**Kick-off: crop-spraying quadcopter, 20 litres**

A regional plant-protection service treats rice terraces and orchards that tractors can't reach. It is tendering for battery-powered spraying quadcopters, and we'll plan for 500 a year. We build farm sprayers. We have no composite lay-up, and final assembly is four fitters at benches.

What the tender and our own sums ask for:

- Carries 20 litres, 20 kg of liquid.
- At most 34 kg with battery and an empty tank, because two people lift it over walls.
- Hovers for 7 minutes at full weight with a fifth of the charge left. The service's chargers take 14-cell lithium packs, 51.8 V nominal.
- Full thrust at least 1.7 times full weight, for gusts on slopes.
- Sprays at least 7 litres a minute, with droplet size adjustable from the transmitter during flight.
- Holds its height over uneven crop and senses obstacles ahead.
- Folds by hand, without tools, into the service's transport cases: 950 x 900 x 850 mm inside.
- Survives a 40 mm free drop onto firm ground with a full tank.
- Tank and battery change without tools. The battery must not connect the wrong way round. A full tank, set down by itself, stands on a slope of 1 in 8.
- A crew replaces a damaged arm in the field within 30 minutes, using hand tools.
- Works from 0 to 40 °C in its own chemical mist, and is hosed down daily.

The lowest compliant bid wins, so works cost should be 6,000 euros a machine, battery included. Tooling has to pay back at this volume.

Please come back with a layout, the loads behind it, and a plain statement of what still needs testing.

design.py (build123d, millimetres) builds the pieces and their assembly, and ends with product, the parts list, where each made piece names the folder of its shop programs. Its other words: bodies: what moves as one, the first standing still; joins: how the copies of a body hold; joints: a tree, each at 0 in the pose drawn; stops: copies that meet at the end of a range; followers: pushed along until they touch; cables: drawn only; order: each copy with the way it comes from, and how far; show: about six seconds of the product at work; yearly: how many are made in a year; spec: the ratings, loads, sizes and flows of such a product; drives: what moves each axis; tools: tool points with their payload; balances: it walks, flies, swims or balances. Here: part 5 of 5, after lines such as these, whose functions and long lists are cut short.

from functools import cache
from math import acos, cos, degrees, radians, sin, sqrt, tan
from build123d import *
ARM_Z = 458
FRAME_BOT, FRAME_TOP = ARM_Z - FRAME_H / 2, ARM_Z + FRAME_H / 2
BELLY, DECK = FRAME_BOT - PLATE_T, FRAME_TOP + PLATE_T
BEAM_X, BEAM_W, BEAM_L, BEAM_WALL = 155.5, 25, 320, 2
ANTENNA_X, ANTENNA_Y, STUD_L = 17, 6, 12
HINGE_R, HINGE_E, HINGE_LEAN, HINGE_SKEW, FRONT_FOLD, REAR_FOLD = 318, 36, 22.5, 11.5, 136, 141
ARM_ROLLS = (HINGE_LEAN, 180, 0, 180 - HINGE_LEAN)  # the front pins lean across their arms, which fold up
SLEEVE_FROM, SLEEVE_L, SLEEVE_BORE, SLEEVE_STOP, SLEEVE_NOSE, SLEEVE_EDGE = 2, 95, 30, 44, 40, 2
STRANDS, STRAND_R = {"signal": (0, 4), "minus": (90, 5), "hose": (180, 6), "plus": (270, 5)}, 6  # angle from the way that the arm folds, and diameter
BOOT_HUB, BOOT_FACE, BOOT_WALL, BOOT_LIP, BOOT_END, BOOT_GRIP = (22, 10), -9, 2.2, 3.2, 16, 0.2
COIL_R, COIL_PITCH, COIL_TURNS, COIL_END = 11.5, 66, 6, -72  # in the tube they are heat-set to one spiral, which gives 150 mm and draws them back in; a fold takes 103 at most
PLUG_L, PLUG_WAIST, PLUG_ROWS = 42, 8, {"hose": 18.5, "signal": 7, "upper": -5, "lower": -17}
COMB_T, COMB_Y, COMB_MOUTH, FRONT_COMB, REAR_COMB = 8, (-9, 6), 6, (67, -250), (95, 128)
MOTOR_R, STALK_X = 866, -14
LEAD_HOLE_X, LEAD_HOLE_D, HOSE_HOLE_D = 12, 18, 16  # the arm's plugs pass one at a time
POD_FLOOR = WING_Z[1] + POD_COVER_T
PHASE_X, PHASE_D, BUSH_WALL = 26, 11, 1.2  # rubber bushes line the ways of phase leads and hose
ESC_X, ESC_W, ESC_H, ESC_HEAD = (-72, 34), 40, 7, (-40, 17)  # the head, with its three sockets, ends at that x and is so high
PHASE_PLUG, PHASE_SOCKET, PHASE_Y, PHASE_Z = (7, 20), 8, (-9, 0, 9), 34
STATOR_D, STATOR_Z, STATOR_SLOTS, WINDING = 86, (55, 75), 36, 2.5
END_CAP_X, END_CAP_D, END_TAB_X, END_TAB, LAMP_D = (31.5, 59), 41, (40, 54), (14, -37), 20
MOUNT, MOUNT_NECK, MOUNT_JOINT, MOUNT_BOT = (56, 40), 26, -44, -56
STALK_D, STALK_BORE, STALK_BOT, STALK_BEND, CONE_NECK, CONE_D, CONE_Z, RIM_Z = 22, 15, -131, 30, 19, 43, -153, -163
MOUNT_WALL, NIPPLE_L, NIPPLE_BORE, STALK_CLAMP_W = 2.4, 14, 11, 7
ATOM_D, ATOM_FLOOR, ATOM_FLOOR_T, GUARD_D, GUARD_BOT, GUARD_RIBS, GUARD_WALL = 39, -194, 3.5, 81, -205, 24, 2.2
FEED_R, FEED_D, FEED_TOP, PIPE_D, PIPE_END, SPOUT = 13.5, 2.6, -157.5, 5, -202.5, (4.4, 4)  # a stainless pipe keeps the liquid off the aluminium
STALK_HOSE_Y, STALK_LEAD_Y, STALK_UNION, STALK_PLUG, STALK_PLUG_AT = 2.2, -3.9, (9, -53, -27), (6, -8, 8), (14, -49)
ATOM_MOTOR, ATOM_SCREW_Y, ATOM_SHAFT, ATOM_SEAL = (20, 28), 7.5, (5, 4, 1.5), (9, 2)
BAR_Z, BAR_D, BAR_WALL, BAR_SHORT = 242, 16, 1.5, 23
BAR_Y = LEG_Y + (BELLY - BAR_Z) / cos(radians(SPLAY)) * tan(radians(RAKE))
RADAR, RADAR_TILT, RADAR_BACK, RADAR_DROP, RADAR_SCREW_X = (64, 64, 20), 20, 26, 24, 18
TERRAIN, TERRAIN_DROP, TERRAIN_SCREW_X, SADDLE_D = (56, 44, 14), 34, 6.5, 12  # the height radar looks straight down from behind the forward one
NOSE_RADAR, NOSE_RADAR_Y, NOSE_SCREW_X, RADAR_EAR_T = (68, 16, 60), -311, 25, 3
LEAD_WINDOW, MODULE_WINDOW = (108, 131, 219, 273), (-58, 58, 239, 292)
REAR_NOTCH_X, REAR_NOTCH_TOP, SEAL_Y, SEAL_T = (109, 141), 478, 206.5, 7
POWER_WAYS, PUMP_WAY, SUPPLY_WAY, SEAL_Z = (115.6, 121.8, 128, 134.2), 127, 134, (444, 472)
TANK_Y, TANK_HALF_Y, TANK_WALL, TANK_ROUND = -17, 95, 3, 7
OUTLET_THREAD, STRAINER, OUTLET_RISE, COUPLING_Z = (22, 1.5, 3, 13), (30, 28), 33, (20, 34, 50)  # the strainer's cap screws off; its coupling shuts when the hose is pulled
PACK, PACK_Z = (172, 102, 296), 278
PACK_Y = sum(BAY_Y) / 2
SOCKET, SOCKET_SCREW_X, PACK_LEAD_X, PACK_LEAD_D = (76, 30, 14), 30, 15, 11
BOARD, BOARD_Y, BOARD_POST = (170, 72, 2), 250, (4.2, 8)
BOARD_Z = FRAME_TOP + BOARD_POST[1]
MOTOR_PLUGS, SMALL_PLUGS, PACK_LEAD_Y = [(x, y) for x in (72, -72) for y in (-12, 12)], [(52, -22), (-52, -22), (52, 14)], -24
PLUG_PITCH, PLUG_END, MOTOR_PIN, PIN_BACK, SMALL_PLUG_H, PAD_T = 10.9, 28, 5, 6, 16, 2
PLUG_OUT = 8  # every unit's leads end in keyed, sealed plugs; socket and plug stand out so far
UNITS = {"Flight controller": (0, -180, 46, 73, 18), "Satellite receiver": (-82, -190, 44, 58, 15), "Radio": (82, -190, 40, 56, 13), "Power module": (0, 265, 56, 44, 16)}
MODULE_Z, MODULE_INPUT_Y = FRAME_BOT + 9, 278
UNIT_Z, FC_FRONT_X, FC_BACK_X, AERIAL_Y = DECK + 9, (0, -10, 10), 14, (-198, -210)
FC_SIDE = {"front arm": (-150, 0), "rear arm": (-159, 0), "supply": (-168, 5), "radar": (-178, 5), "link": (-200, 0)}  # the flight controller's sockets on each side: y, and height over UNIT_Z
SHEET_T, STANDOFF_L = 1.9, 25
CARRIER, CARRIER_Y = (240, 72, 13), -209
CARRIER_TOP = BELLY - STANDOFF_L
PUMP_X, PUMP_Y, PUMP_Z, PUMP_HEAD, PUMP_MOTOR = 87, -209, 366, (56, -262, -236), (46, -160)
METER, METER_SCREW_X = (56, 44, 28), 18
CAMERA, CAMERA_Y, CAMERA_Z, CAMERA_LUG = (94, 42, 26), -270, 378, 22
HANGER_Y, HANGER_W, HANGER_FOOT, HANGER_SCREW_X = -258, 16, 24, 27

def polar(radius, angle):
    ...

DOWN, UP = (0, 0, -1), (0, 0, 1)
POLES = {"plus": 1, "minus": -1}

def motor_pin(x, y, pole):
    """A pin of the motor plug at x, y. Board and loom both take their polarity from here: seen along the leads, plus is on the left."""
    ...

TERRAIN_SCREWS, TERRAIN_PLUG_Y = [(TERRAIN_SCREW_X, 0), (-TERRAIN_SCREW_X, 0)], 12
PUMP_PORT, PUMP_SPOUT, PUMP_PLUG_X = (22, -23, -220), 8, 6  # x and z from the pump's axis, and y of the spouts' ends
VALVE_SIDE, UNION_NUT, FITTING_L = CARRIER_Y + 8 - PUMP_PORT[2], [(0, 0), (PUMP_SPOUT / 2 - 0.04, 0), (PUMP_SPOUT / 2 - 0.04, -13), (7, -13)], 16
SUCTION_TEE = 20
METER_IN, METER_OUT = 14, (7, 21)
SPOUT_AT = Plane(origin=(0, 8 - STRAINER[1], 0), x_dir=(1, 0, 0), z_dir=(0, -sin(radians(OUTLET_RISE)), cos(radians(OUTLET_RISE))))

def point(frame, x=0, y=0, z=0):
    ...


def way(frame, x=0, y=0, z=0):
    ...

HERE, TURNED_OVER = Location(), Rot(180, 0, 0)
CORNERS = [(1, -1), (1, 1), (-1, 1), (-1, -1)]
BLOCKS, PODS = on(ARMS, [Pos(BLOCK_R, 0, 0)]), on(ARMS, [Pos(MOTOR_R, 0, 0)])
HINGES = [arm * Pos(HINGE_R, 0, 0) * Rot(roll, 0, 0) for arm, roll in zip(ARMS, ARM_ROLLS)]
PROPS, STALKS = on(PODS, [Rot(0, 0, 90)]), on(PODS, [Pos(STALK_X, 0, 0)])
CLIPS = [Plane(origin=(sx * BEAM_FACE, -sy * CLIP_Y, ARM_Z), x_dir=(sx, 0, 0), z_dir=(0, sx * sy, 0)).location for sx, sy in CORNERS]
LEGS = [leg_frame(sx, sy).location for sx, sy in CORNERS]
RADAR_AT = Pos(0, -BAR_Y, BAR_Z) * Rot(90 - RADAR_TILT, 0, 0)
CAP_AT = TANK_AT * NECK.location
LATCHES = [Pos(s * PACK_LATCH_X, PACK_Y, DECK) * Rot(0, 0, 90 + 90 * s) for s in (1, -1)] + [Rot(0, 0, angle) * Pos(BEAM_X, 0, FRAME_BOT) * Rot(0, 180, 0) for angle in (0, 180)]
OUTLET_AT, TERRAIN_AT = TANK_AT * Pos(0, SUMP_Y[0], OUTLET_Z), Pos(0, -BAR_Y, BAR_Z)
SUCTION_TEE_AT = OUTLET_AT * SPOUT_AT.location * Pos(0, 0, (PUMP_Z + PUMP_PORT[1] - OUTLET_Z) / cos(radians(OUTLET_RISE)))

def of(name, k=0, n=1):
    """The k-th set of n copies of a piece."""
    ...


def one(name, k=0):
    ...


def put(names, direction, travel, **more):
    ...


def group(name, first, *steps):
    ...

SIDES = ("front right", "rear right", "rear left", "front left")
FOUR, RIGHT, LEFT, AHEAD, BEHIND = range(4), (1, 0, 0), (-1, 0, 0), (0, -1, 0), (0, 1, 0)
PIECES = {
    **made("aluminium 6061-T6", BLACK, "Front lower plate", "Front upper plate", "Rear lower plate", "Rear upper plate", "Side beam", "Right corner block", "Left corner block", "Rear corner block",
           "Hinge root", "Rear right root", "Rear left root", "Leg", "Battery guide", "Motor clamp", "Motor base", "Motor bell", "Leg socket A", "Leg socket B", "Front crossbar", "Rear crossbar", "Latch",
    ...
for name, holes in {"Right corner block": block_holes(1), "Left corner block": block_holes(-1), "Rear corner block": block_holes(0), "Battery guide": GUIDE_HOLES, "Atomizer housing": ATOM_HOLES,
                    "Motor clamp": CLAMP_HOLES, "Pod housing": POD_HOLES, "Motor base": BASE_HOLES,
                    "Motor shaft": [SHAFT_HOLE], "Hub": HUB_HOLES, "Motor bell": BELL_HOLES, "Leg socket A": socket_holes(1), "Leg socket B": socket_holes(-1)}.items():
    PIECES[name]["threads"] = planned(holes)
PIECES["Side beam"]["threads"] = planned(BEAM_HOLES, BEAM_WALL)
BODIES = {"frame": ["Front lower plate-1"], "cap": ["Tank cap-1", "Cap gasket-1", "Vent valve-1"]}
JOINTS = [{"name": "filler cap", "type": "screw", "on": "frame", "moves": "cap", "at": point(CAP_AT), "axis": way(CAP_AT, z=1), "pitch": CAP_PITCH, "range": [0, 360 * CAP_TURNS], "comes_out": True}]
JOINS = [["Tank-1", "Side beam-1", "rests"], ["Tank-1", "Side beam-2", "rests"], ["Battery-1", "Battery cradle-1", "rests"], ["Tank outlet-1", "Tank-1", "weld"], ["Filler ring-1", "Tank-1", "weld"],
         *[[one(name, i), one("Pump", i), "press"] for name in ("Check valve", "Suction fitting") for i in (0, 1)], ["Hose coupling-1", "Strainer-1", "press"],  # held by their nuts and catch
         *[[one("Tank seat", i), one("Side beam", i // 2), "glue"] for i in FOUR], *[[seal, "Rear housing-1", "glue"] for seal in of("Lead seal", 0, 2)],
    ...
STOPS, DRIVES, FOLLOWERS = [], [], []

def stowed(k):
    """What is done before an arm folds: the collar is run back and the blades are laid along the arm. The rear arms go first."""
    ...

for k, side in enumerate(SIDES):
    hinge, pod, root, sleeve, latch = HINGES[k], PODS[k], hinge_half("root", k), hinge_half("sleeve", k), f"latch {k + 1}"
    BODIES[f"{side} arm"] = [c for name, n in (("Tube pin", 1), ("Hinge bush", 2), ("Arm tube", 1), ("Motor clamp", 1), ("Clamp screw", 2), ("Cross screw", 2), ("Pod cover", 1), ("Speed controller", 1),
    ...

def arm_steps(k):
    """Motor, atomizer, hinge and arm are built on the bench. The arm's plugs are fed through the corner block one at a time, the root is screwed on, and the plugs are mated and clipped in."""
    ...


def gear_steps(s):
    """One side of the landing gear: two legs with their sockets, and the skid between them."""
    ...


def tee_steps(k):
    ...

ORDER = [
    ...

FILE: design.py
    put("@pumps", DOWN, 90), put(of("Carrier screw", 1, 4), DOWN, 20),
    group("radars", "Front crossbar-1", put(of("Saddle", 0, 2), DOWN, 10), put("Terrain radar-1", DOWN, 10), put(of("Terrain screw", 0, 2), UP, 55),
          put("Radar mount-1", way(RADAR_AT, z=1), 30), put("Forward radar-1", way(RADAR_AT, z=1), 10), put(of("Radar screw", 0, 2), way(RADAR_AT, z=-1), 50)),
    *gear_steps(0), *gear_steps(1), put("@radars", DOWN, 30), put("Rear crossbar-1", DOWN, 30), *[step for k in FOUR for step in tee_steps(k)],
    put(of("Foam pad", 0, 4), UP, 60), put([one(name) for name in UNITS], UP, 60), put(of("Antenna post", 0, 2), UP, 20),
    # Sockets and terminals are soldered to the board, and it is coated, before it is fitted
    group("board", "Distribution board-1", put(of("Motor plug", 0, 4) + of("Small plug", 0, 3) + of("Board terminal", 0, 2), UP, 10)),
    put("@board", UP, 20), put(of("Board screw", 0, 4), UP, 15), put(of("Battery lug", 0, 2), UP, 20), put(of("Lug screw", 0, 2), UP, 15),
    *[step for k in FOUR for step in (group(f"clip {k}", one("Stowage clip", k), put(one("Clip liner", k), way(CLIPS[k], z=1), 25)),
                                      put(f"@clip {k}", way(CLIPS[k], x=1), 20), put(of("Clip screw", k, 4), way(CLIPS[k], x=1), 15))],
    *[step for k in FOUR for step in arm_steps(k)],
    group("canopy", "Canopy-1", put(of("Cover insert", 0, 4), DOWN, 60)), put("@canopy", UP, 110), put(of("Canopy screw", 0, 4), DOWN, 70),
    group("rear cover", "Rear cover-1", put(of("Cover insert", 1, 4), DOWN, 15)), put("@rear cover", UP, 30), put(of("Rear cover screw", 0, 4), DOWN, 75),
    group("cap", "Tank cap-1", put("Cap gasket-1", way(CAP_AT, z=-1), 35), put("Vent valve-1", way(CAP_AT, z=1), 20)),
    group("tank", "Tank-1", put("Tank outlet-1", AHEAD, 8), put("Strainer-1", AHEAD, 12), put("Filler ring-1", way(CAP_AT, z=1), 10), put(of("Tank foot", 0, 2), DOWN, 20), put("@cap", way(CAP_AT, z=1), 35)),
    put("@tank", UP, 400), put("Hose coupling-1", RIGHT, 300, path=[way(OUTLET_AT * SPOUT_AT.location, z=15), (0, -50, 0), (300, 0, 0)]), put("Suction tee-1", AHEAD, 10), put("Battery-1", UP, 260),
    # Each latch slides in over its sprung ball; from then on it is only turned aside for tank and battery
    *[step for k in FOUR for step in (put(one("Latch", k), way(LATCHES[k], y=1), 14, path=[way(LATCHES[k], y=14), way(LATCHES[k], x=-12), way(LATCHES[k], z=15)],
                                          aside={one("Latch ball", k): way(LATCHES[k], z=-1.2)}),
                                      put(one("Latch washer", k), way(LATCHES[k], z=1), 10), put(one("Latch screw", k), way(LATCHES[k], z=1), 20))],
]


def lead(d, finish, *runs):
    """A cable or hose through corners, each rounded to three diameters. A run is (body, frame, corners)."""
    corners = [(body, (frame * Pos(*corner)).position) for body, frame, places in runs for corner in places]
    ways = [(b - a).normalized() for (_, a), (_, b) in zip(corners, corners[1:])]
    through = []
    for (body, at), before, after in zip(corners, ways[:1] + ways, ways + ways[-1:]):
        back = 3.1 * d * tan(radians(before.get_angle(after)) / 2)
        through += [(body, at - before * back, before), (body, at + after * back, after)] if back > 0.5 else [(body, at, after)]
    through = [this for this, following in zip(through, through[1:]) if (following[1] - this[1]).length > 1.5] + through[-1:]
    return {"d": d, "finish": finish, "through": [[body, [round(v, 2) for v in at], [round(v, 4) for v in along]] for body, at, along in through]}


def fixed(*corners, side=1, frame=HERE):
    """A run in the frame, given for the right side."""
    return "frame", frame, [(side * x, y, z) for x, y, z in corners]


# In the beams and at the corners the leads lie in three tiers: an arm's own in the middle, the front arms' power below it, and all others above
WIRE, RED_WIRE, HOSE = "black rubber", "#b01818 plastic", "#8e9296 plastic"
FINISH = {"plus": RED_WIRE, "minus": WIRE, "signal": WIRE, "hose": HOSE}
LAYER = {"lower": -20, "upper": -14.5, "coax": 10.5, "signal": 14, "hose": 19.5, "pump": 14, "supply": 18.5}
OUTER_WAY, INNER_WAY, CROSS_WAY = BEAM_X + 7.25, BEAM_X - 7.25, {"hose": 181, "signal": 169.5, "upper": 175, "lower": 175, "coax": 175, "pump": 188, "supply": 188}
ARM_WAY = {"hose": (136, 127.5), "signal": (124.5, 140), "upper": (130, 134.5), "lower": (130, 134.5)}  # x of an arm's leads beside the front block, and beside the rear one
OUTLET_Y, METER_Z, SEAL_FRONT = CARRIER_Y + METER[1] / 2 + 2, CARRIER_TOP - SHEET_T - 20, SEAL_Y - 9
MOTOR_LEAD_Z, SMALL_PLUG_TOP, LOOP_Z = [BOARD_Z + BOARD[2] + z for z in (5, SMALL_PLUG_H, SMALL_PLUG_H + 12.5)]
FC_X, FC_FRONT, FC_BACK = UNITS["Flight controller"][2] / 2 + PLUG_OUT, *[UNITS["Flight controller"][1] + s * (UNITS["Flight controller"][3] / 2 + PLUG_OUT) for s in (-1, 1)]


def fc_socket(name, x=FC_X):
    """A point in line with one of the flight controller's side sockets."""
    y, rise = FC_SIDE[name]
    return x, y, UNIT_Z + rise


def row_of(k, strand):
    """Where a strand's plug lies in its comb."""
    return strand if strand in PLUG_ROWS else "upper" if sin(radians(ARM_ROLLS[k] + STRANDS[strand][0])) > 0 else "lower"


def into_plug(k, row, end, reach=19):
    """The last corner before one of an arm's plugs, and the plug's end: 1 on the frame's side, -1 on the arm's."""
    places, z = [end * (PLUG_L / 2 + r) for r in (reach, 0)], ARM_Z + PLUG_ROWS[row]
    return [(FRONT_COMB[0] - d, FRONT_COMB[1], z) if CORNERS[k][1] < 0 else (REAR_COMB[0], REAR_COMB[1] + d, z) for d in places]


def to_comb(k, strand):
    """The frame's half: from the board, the flight controller or the flow meter, straight across or through the side beam."""
    (sx, sy), row = CORNERS[k], row_of(k, strand)
    front, z, row_z, cross = sy < 0, ARM_Z + LAYER[row], ARM_Z + PLUG_ROWS[row], CROSS_WAY[row]
    if strand in POLES:
        plug_x, plug_y = MOTOR_PLUGS[front]
        y = motor_pin(sx * plug_x, plug_y, strand)[1]
        way_no = 2 * front + (y > plug_y)
        x, drop = POWER_WAYS[way_no], POWER_WAYS[0] + 3 * way_no
        run = [(plug_x + PLUG_END, BOARD_Y + y, MOTOR_LEAD_Z), (drop, BOARD_Y + y, MOTOR_LEAD_Z), (drop, BOARD_Y + y, SEAL_Z[0]), (x, SEAL_Y + 7, SEAL_Z[0]), (x, SEAL_FRONT, SEAL_Z[0])]
        run += [(INNER_WAY, 2 * x - 90, z), (INNER_WAY, -186, z), (27, -200, z), *into_plug(k, row, 1)] if front else into_plug(k, row, 1, 8)
    elif front:
        signal = [fc_socket("front arm"), fc_socket("front arm", 50), (54, -146, row_z), (27, -200, row_z)]
        run = [*(signal if strand == "signal" else [(METER_OUT[0], OUTLET_Y, METER_Z), (METER_OUT[0], -158, METER_Z), (42, -158, row_z), (27, -200, row_z)]), *into_plug(k, row, 1)]
    else:
        signal = [fc_socket("rear arm"), fc_socket("rear arm", 44), (68, -147, UNIT_Z), (76, -150, z), (112, -176, z)]
        start = signal if strand == "signal" else [(METER_OUT[1], OUTLET_Y, METER_Z), (METER_OUT[1], -138, METER_Z), (76, -138, z), (112, -179, z)]
        run = [*start, (INNER_WAY, start[-1][1], z), (INNER_WAY, -start[-1][1], z), *into_plug(k, row, 1, -start[-1][1] - REAR_COMB[1] - PLUG_L / 2)]
    return lead(STRANDS[strand][1], FINISH[strand], fixed(*run, side=sx))


def along_arm(k, strand, *end):
    """The arm's half: from its plug through corner block, boot and hinge, and along the spiral, which ends with the hose at the bottom."""
    (sx, sy), row, (angle, d), arm = CORNERS[k], row_of(k, strand), STRANDS[strand], f"{SIDES[k]} arm"
    phase, (across, up) = ARM_ROLLS[k] + angle, polar(STRAND_R, ARM_ROLLS[k] + angle)
    x, cross, (corner, plug) = ARM_WAY[row][sy > 0], CROSS_WAY[row], into_plug(k, row, -1)
    bend = [plug, (x, plug[1], plug[2])] if sy < 0 else [plug, corner, (x + 6 * (row == "hose"), corner[1], plug[2])]
    frame = fixed(*bend, (x, sy * cross, ARM_Z + up), (cross - sqrt(2) * across * sx * sy, sy * cross, ARM_Z + up), side=sx)
    sweep, swell = 360 * COIL_TURNS + 90 - ARM_ROLLS[k], COIL_R / cos(radians(30)) - STRAND_R
    steps = round(sweep / 60)
    coil = [(COIL_END - COIL_PITCH * (steps - i) / 6, *polar(STRAND_R + swell * min(4, i, steps - i) / 4, phase + sweep * i / steps)) for i in range(steps + 1)]
    hinge = [(body, HINGES[k], [(x, *polar(STRAND_R, angle))]) for body, x in (("frame", BOOT_FACE), (arm, SLEEVE_FROM + SLEEVE_EDGE))]
    return lead(d, FINISH[strand], frame, *hinge, (arm, PODS[k], coil + list(end)))

def arm_leads(k):
    arm, head, pod, stalk, top, (plug_y, plug_z) = f"{SIDES[k]} arm", f"{SIDES[k]} sprayer", PODS[k], STALKS[k], POD_FLOOR, STALK_PLUG_AT
    leads = [to_comb(k, strand) for strand in STRANDS]
    leads += [along_arm(k, pole, (-54, 6.5 * s, 1.5), (-34, 5.5 * s, 4), (LEAD_HOLE_X - 2, 3 * s, 4.5), (LEAD_HOLE_X - 2, 3 * s, top)) for pole, s in POLES.items()]
    leads += [along_arm(k, "signal", (-54, 0, 4), (-34, 0, 0.5), (LEAD_HOLE_X + 3, 0, 0.5), (LEAD_HOLE_X + 3, 0, top)),
              along_arm(k, "hose", (-50, STALK_HOSE_Y, -5), (STALK_X, STALK_HOSE_Y, -5), (STALK_X, STALK_HOSE_Y, STALK_UNION[2])),
              lead(6, HOSE, (arm, stalk, [(0, STALK_HOSE_Y, z) for z in (STALK_UNION[1], MOUNT_BOT - NIPPLE_L)]),
                   (head, stalk, [(0, STALK_HOSE_Y, STALK_BOT + NIPPLE_L), (0.5, STALK_HOSE_Y - 0.3, STALK_BOT - 1), (FEED_R, 0, FEED_TOP + 6.5), (FEED_R, 0, FEED_TOP)])),
              lead(3, WIRE, (arm, pod, [(LEAD_HOLE_X + 3, -4, top), (LEAD_HOLE_X + 3, -4, -7)]),
                   (arm, stalk, [(0, STALK_LEAD_Y, -7), (0, STALK_LEAD_Y, -43), (21.5, -5.5, -44), (21.5, plug_y, plug_z), (STALK_PLUG[2], plug_y, plug_z)])),
              lead(3, WIRE, (arm, stalk, [(STALK_PLUG[1], plug_y, plug_z), (-21.5, plug_y, plug_z), (-21.5, -5.5, -45), *[(0, STALK_LEAD_Y, z) for z in (-44, MOUNT_BOT - NIPPLE_L)]]),
                   (head, stalk, [(0, STALK_LEAD_Y, z) for z in (STALK_BOT + NIPPLE_L, ATOM_FLOOR + ATOM_MOTOR[1])])),
              lead(2, WIRE, (arm, pod, [(LEAD_HOLE_X + 3, 4, top), (LEAD_HOLE_X + 3, 4, 0), (END_CAP_X[1] - 10, 0, 0)]))]
    for y, bow, angle in zip(PHASE_Y, (-17, 7, 17), (300, 180, 60)):
        (dx, dy), start = polar(2.2, angle), ESC_HEAD[0] - PHASE_SOCKET + PHASE_PLUG[1]
        leads.append(lead(3.6, WIRE, (arm, pod, [(start, y, PHASE_Z), (start + 5, y, PHASE_Z), (-6, bow, PHASE_Z - 2), *[(PHASE_X + dx, dy, z) for z in (PHASE_Z - 2.5, STATOR_Z[0])]])))
    return leads


def down_the_beam(layer, x, y):
    """From the rear bay through its seal, and forward in the side beam."""
    return [(x, y, SEAL_Z[1]), (x, SEAL_FRONT, SEAL_Z[1]), *[(OUTER_WAY, at, ARM_Z + LAYER[layer]) for at in (x + 40, -165)]]


def side_leads(s):
    """Battery pole, avionics supply, pump supply and control, suction and pressure hose, and the two aerial leads of one side."""
    (plug_x, plug_y), tail, (port_x, drop, port_y) = SMALL_PLUGS[0], PUMP_MOTOR[1] + PLUG_OUT, PUMP_PORT
    plug, pole, low, pump_z, supply_z = (plug_x, BOARD_Y + plug_y), BOARD_Y + PACK_LEAD_Y, PUMP_Z + drop, ARM_Z + LAYER["pump"], ARM_Z + LAYER["supply"]
    (_, module_y, module_w, *_), loop_z, tee_y = UNITS["Power module"], PACK_Z - 3.2 * PACK_LEAD_D, SUCTION_TEE_AT.position.Y
    power_x, control_x = PUMP_X + s * PUMP_PLUG_X, PUMP_X - s * PUMP_PLUG_X
    leads = [lead(PACK_LEAD_D, RED_WIRE if s > 0 else WIRE, fixed((PACK_LEAD_X, PACK_Y, PACK_Z), (PACK_LEAD_X, PACK_Y, loop_z), (PACK_LEAD_X, pole, loop_z), (PACK_LEAD_X, pole, BOARD_Z - 2), side=s)),
             lead(4, WIRE, fixed((module_w / 2 + PLUG_OUT, module_y, MODULE_Z), (60, module_y, MODULE_Z), (96, BOARD_Y, SEAL_Z[1]), *down_the_beam("supply", SUPPLY_WAY, BOARD_Y),
                                 (142, -CROSS_WAY["supply"], supply_z), (126, -CROSS_WAY["supply"], supply_z), (124, -182, UNIT_Z + 9), (118, -154, UNIT_Z + 5), (64, -154, UNIT_Z + 5),
                                 fc_socket("supply", 46), fc_socket("supply"), side=s)),
             lead(4, WIRE, fixed((*plug, SMALL_PLUG_TOP), (*plug, LOOP_Z), (PUMP_WAY, 225, LOOP_Z), *down_the_beam("pump", PUMP_WAY, 225), (142, -CROSS_WAY["pump"], pump_z), (112, -CROSS_WAY["pump"], pump_z),
                                 (power_x, -CROSS_WAY["pump"], ARM_Z - 2), (power_x, -139, ARM_Z - 2), (power_x, -139, PUMP_Z), (power_x, tail, PUMP_Z), side=s)),
             lead(3, WIRE, fixed((FC_BACK_X, FC_BACK, UNIT_Z + 5), (FC_BACK_X, -125, UNIT_Z + 5), (control_x, -132, UNIT_Z + 5), (control_x, -132, PUMP_Z), (control_x, tail, PUMP_Z), side=s)),
             lead(10, HOSE, fixed((SUCTION_TEE, tee_y, low), (PUMP_X + port_x, tee_y, low), (PUMP_X + port_x, port_y + FITTING_L, low), side=s)),
             lead(8, HOSE, fixed((PUMP_X - port_x - 16, CARRIER_Y + 8, low), (METER_IN, CARRIER_Y + 8, low), (METER_IN, CARRIER_Y + 8, METER_Z - 10), side=s))]
    for up, name in ((1, "Satellite receiver"), (-1, "Radio")):
        (x, _, wide, *_), z, y = UNITS[name], ARM_Z + up * LAYER["coax"], AERIAL_Y[s < 0]
        out = fixed((ANTENNA_X, s * ANTENNA_Y, up * 16), (ANTENNA_X, s * ANTENNA_Y, z - ARM_Z - up), (0, -s * 2, z - ARM_Z), frame=BLOCKS[0 if s > 0 else 3])
        riser = 118.5 if s * x < 0 else 121
        leads.append(lead(2, WIRE, out, fixed((riser, -CROSS_WAY["coax"], z), (riser, y, z), (riser, y, UNIT_Z), (abs(x) + wide / 2 + PLUG_OUT, y, UNIT_Z), side=x / abs(x))))
    x, _, wide, *_ = UNITS["Radio" if s > 0 else "Satellite receiver"]
    return leads + [lead(4, WIRE, fixed(fc_socket("link"), fc_socket("link", abs(x) - wide / 2 - PLUG_OUT), side=s))]


def up_the_leg(s):
    """A radar's lead is tied along the crossbar and a front leg."""
    return (fixed((70, -BAR_Y, BAR_Z + 10), (132, -BAR_Y, BAR_Z + 10), side=s), fixed((0, 12 * s, -170), (0, 12 * s, -80), frame=LEGS[0 if s > 0 else 3]),
            fixed((102, -143, BELLY - 14), (102, -143, UNIT_Z + 14), (58, FC_SIDE["radar"][0], UNIT_Z + 14), fc_socket("radar", 42), fc_socket("radar"), side=s))


def sensor_leads():
    """The power module's input, the tank's hose, and the leads of camera, flow meter and the three radars."""
    plug, gap, terrain_z = (SMALL_PLUGS[2][0], BOARD_Y + SMALL_PLUGS[2][1]), BELLY - 6, -TERRAIN_DROP - TERRAIN[2] / 2
    into_front = lambda x, z: [(x, -238, z), (x, -238, UNIT_Z), (x, FC_FRONT, UNIT_Z)]
    behind = [(plug[0], MODULE_WINDOW[3] - 3, z) for z in (LOOP_Z, FRAME_TOP - 6)]
    return [lead(4, WIRE, fixed((*plug, SMALL_PLUG_TOP), (*plug, LOOP_Z), *behind, *[(x, MODULE_INPUT_Y, MODULE_Z) for x in (plug[0], UNITS["Power module"][2] / 2 + PLUG_OUT)])),
            lead(13, HOSE, fixed((0, 0, COUPLING_Z[2]), frame=OUTLET_AT * SPOUT_AT.location), fixed((0, 0, -SUCTION_TEE), frame=SUCTION_TEE_AT)),
            lead(4, WIRE, fixed((0, HANGER_Y, CAMERA_Z + 9 + PLUG_OUT), (0, HANGER_Y, gap), (0, -204, gap), (0, -204, ARM_Z), *into_front(FC_FRONT_X[0], ARM_Z))),
            lead(3, WIRE, fixed((0, OUTLET_Y - 2 + PLUG_OUT, METER_Z + 12), (0, -164, METER_Z + 12), (-10, -164, gap), (-10, -195, gap), (-10, -195, ARM_Z), *into_front(FC_FRONT_X[1], ARM_Z))),
            lead(4, WIRE, fixed((10, NOSE_RADAR_Y + NOSE_RADAR[1] / 2 + PLUG_OUT, ARM_Z + 8), *into_front(FC_FRONT_X[2], ARM_Z + 8))),
            lead(3, WIRE, fixed(*[(-x, 0, RADAR_BACK + RADAR[2] / 2) for x in (RADAR[0] / 2 + PLUG_OUT, 50)], frame=RADAR_AT), *up_the_leg(-1)),
            lead(3, WIRE, fixed((TERRAIN[0] / 2 + PLUG_OUT, TERRAIN_PLUG_Y, terrain_z), (48, TERRAIN_PLUG_Y, terrain_z), (48, TERRAIN_PLUG_Y, 8), frame=TERRAIN_AT), *up_the_leg(1))]


# Supply rails and what they feed
#   51.8 V, 4 x 37 A, 105 A for seconds: AS120 plugs, 6 mm2 leads, sealed plugs in the combs, speed controllers. Each drives its rotor by three bullet plugs, without encoder or brake, and feeds its lamp and atomizer motor.
#   Signals: one lead from the flight controller to each speed controller and pump. The disarm command stops all motors. When the radio link fails, the flight controller lands the machine first, if it is flying, and then stops them.
CABLES = [*[c for k in FOUR for c in arm_leads(k)], *side_leads(1), *side_leads(-1), *sensor_leads()]

SHOW = [
    {"move": {f"{side} {name}": turns * 360 for side in SIDES for name, turns in (("rotor", 3), ("atomizer", 4))}, "seconds": 2.5, "steady": True},
    {"move": {name: value + 1080 * name.endswith("rotor") for k in (0, 3) for name, value in stowed(k).items() if not name.endswith("fold")}, "seconds": 1},
    {"move": {f"{side} fold": REAR_FOLD for side in SIDES[1:3]}, "seconds": 1.2},
    {"move": {f"{side} fold": FRONT_FOLD for side in SIDES[::3]}, "seconds": 1.3},
]

product = {
    "name": "Agricultural spraying quadcopter, 20 L", "yearly": 500,
    "pieces": PIECES, "bodies": BODIES, "joins": JOINS, "joints": JOINTS, "stops": STOPS, "followers": FOLLOWERS, "drives": DRIVES, "balances": True,
    "tools": [{"on": "Tank-1", "at": [0, TANK_Y, ARM_Z], "payload_kg": 20}],
    "cables": CABLES, "order": ORDER, "show": SHOW,
    "spec": {"grams": 30500, "volts": 51.8,
             "loads": [{"on": "Hub-1", "newtons": 265, "way": [0, 0, 1]}],  # a rotor's peak thrust, in cold air
             "flows": [{"of": "water", "bar": 0.05, "in": point(CAP_AT, z=-12), "out": point(OUTLET_AT * SPOUT_AT.location, z=COUPLING_Z[2] - 2), "bore": 7},
                       {"of": "water", "bar": 0.05, "in": point(STALKS[0], x=FEED_R, z=FEED_TOP - 1), "out": point(STALKS[0], x=FEED_R, z=PIPE_END + 1), "bore": 2.5}]},
}
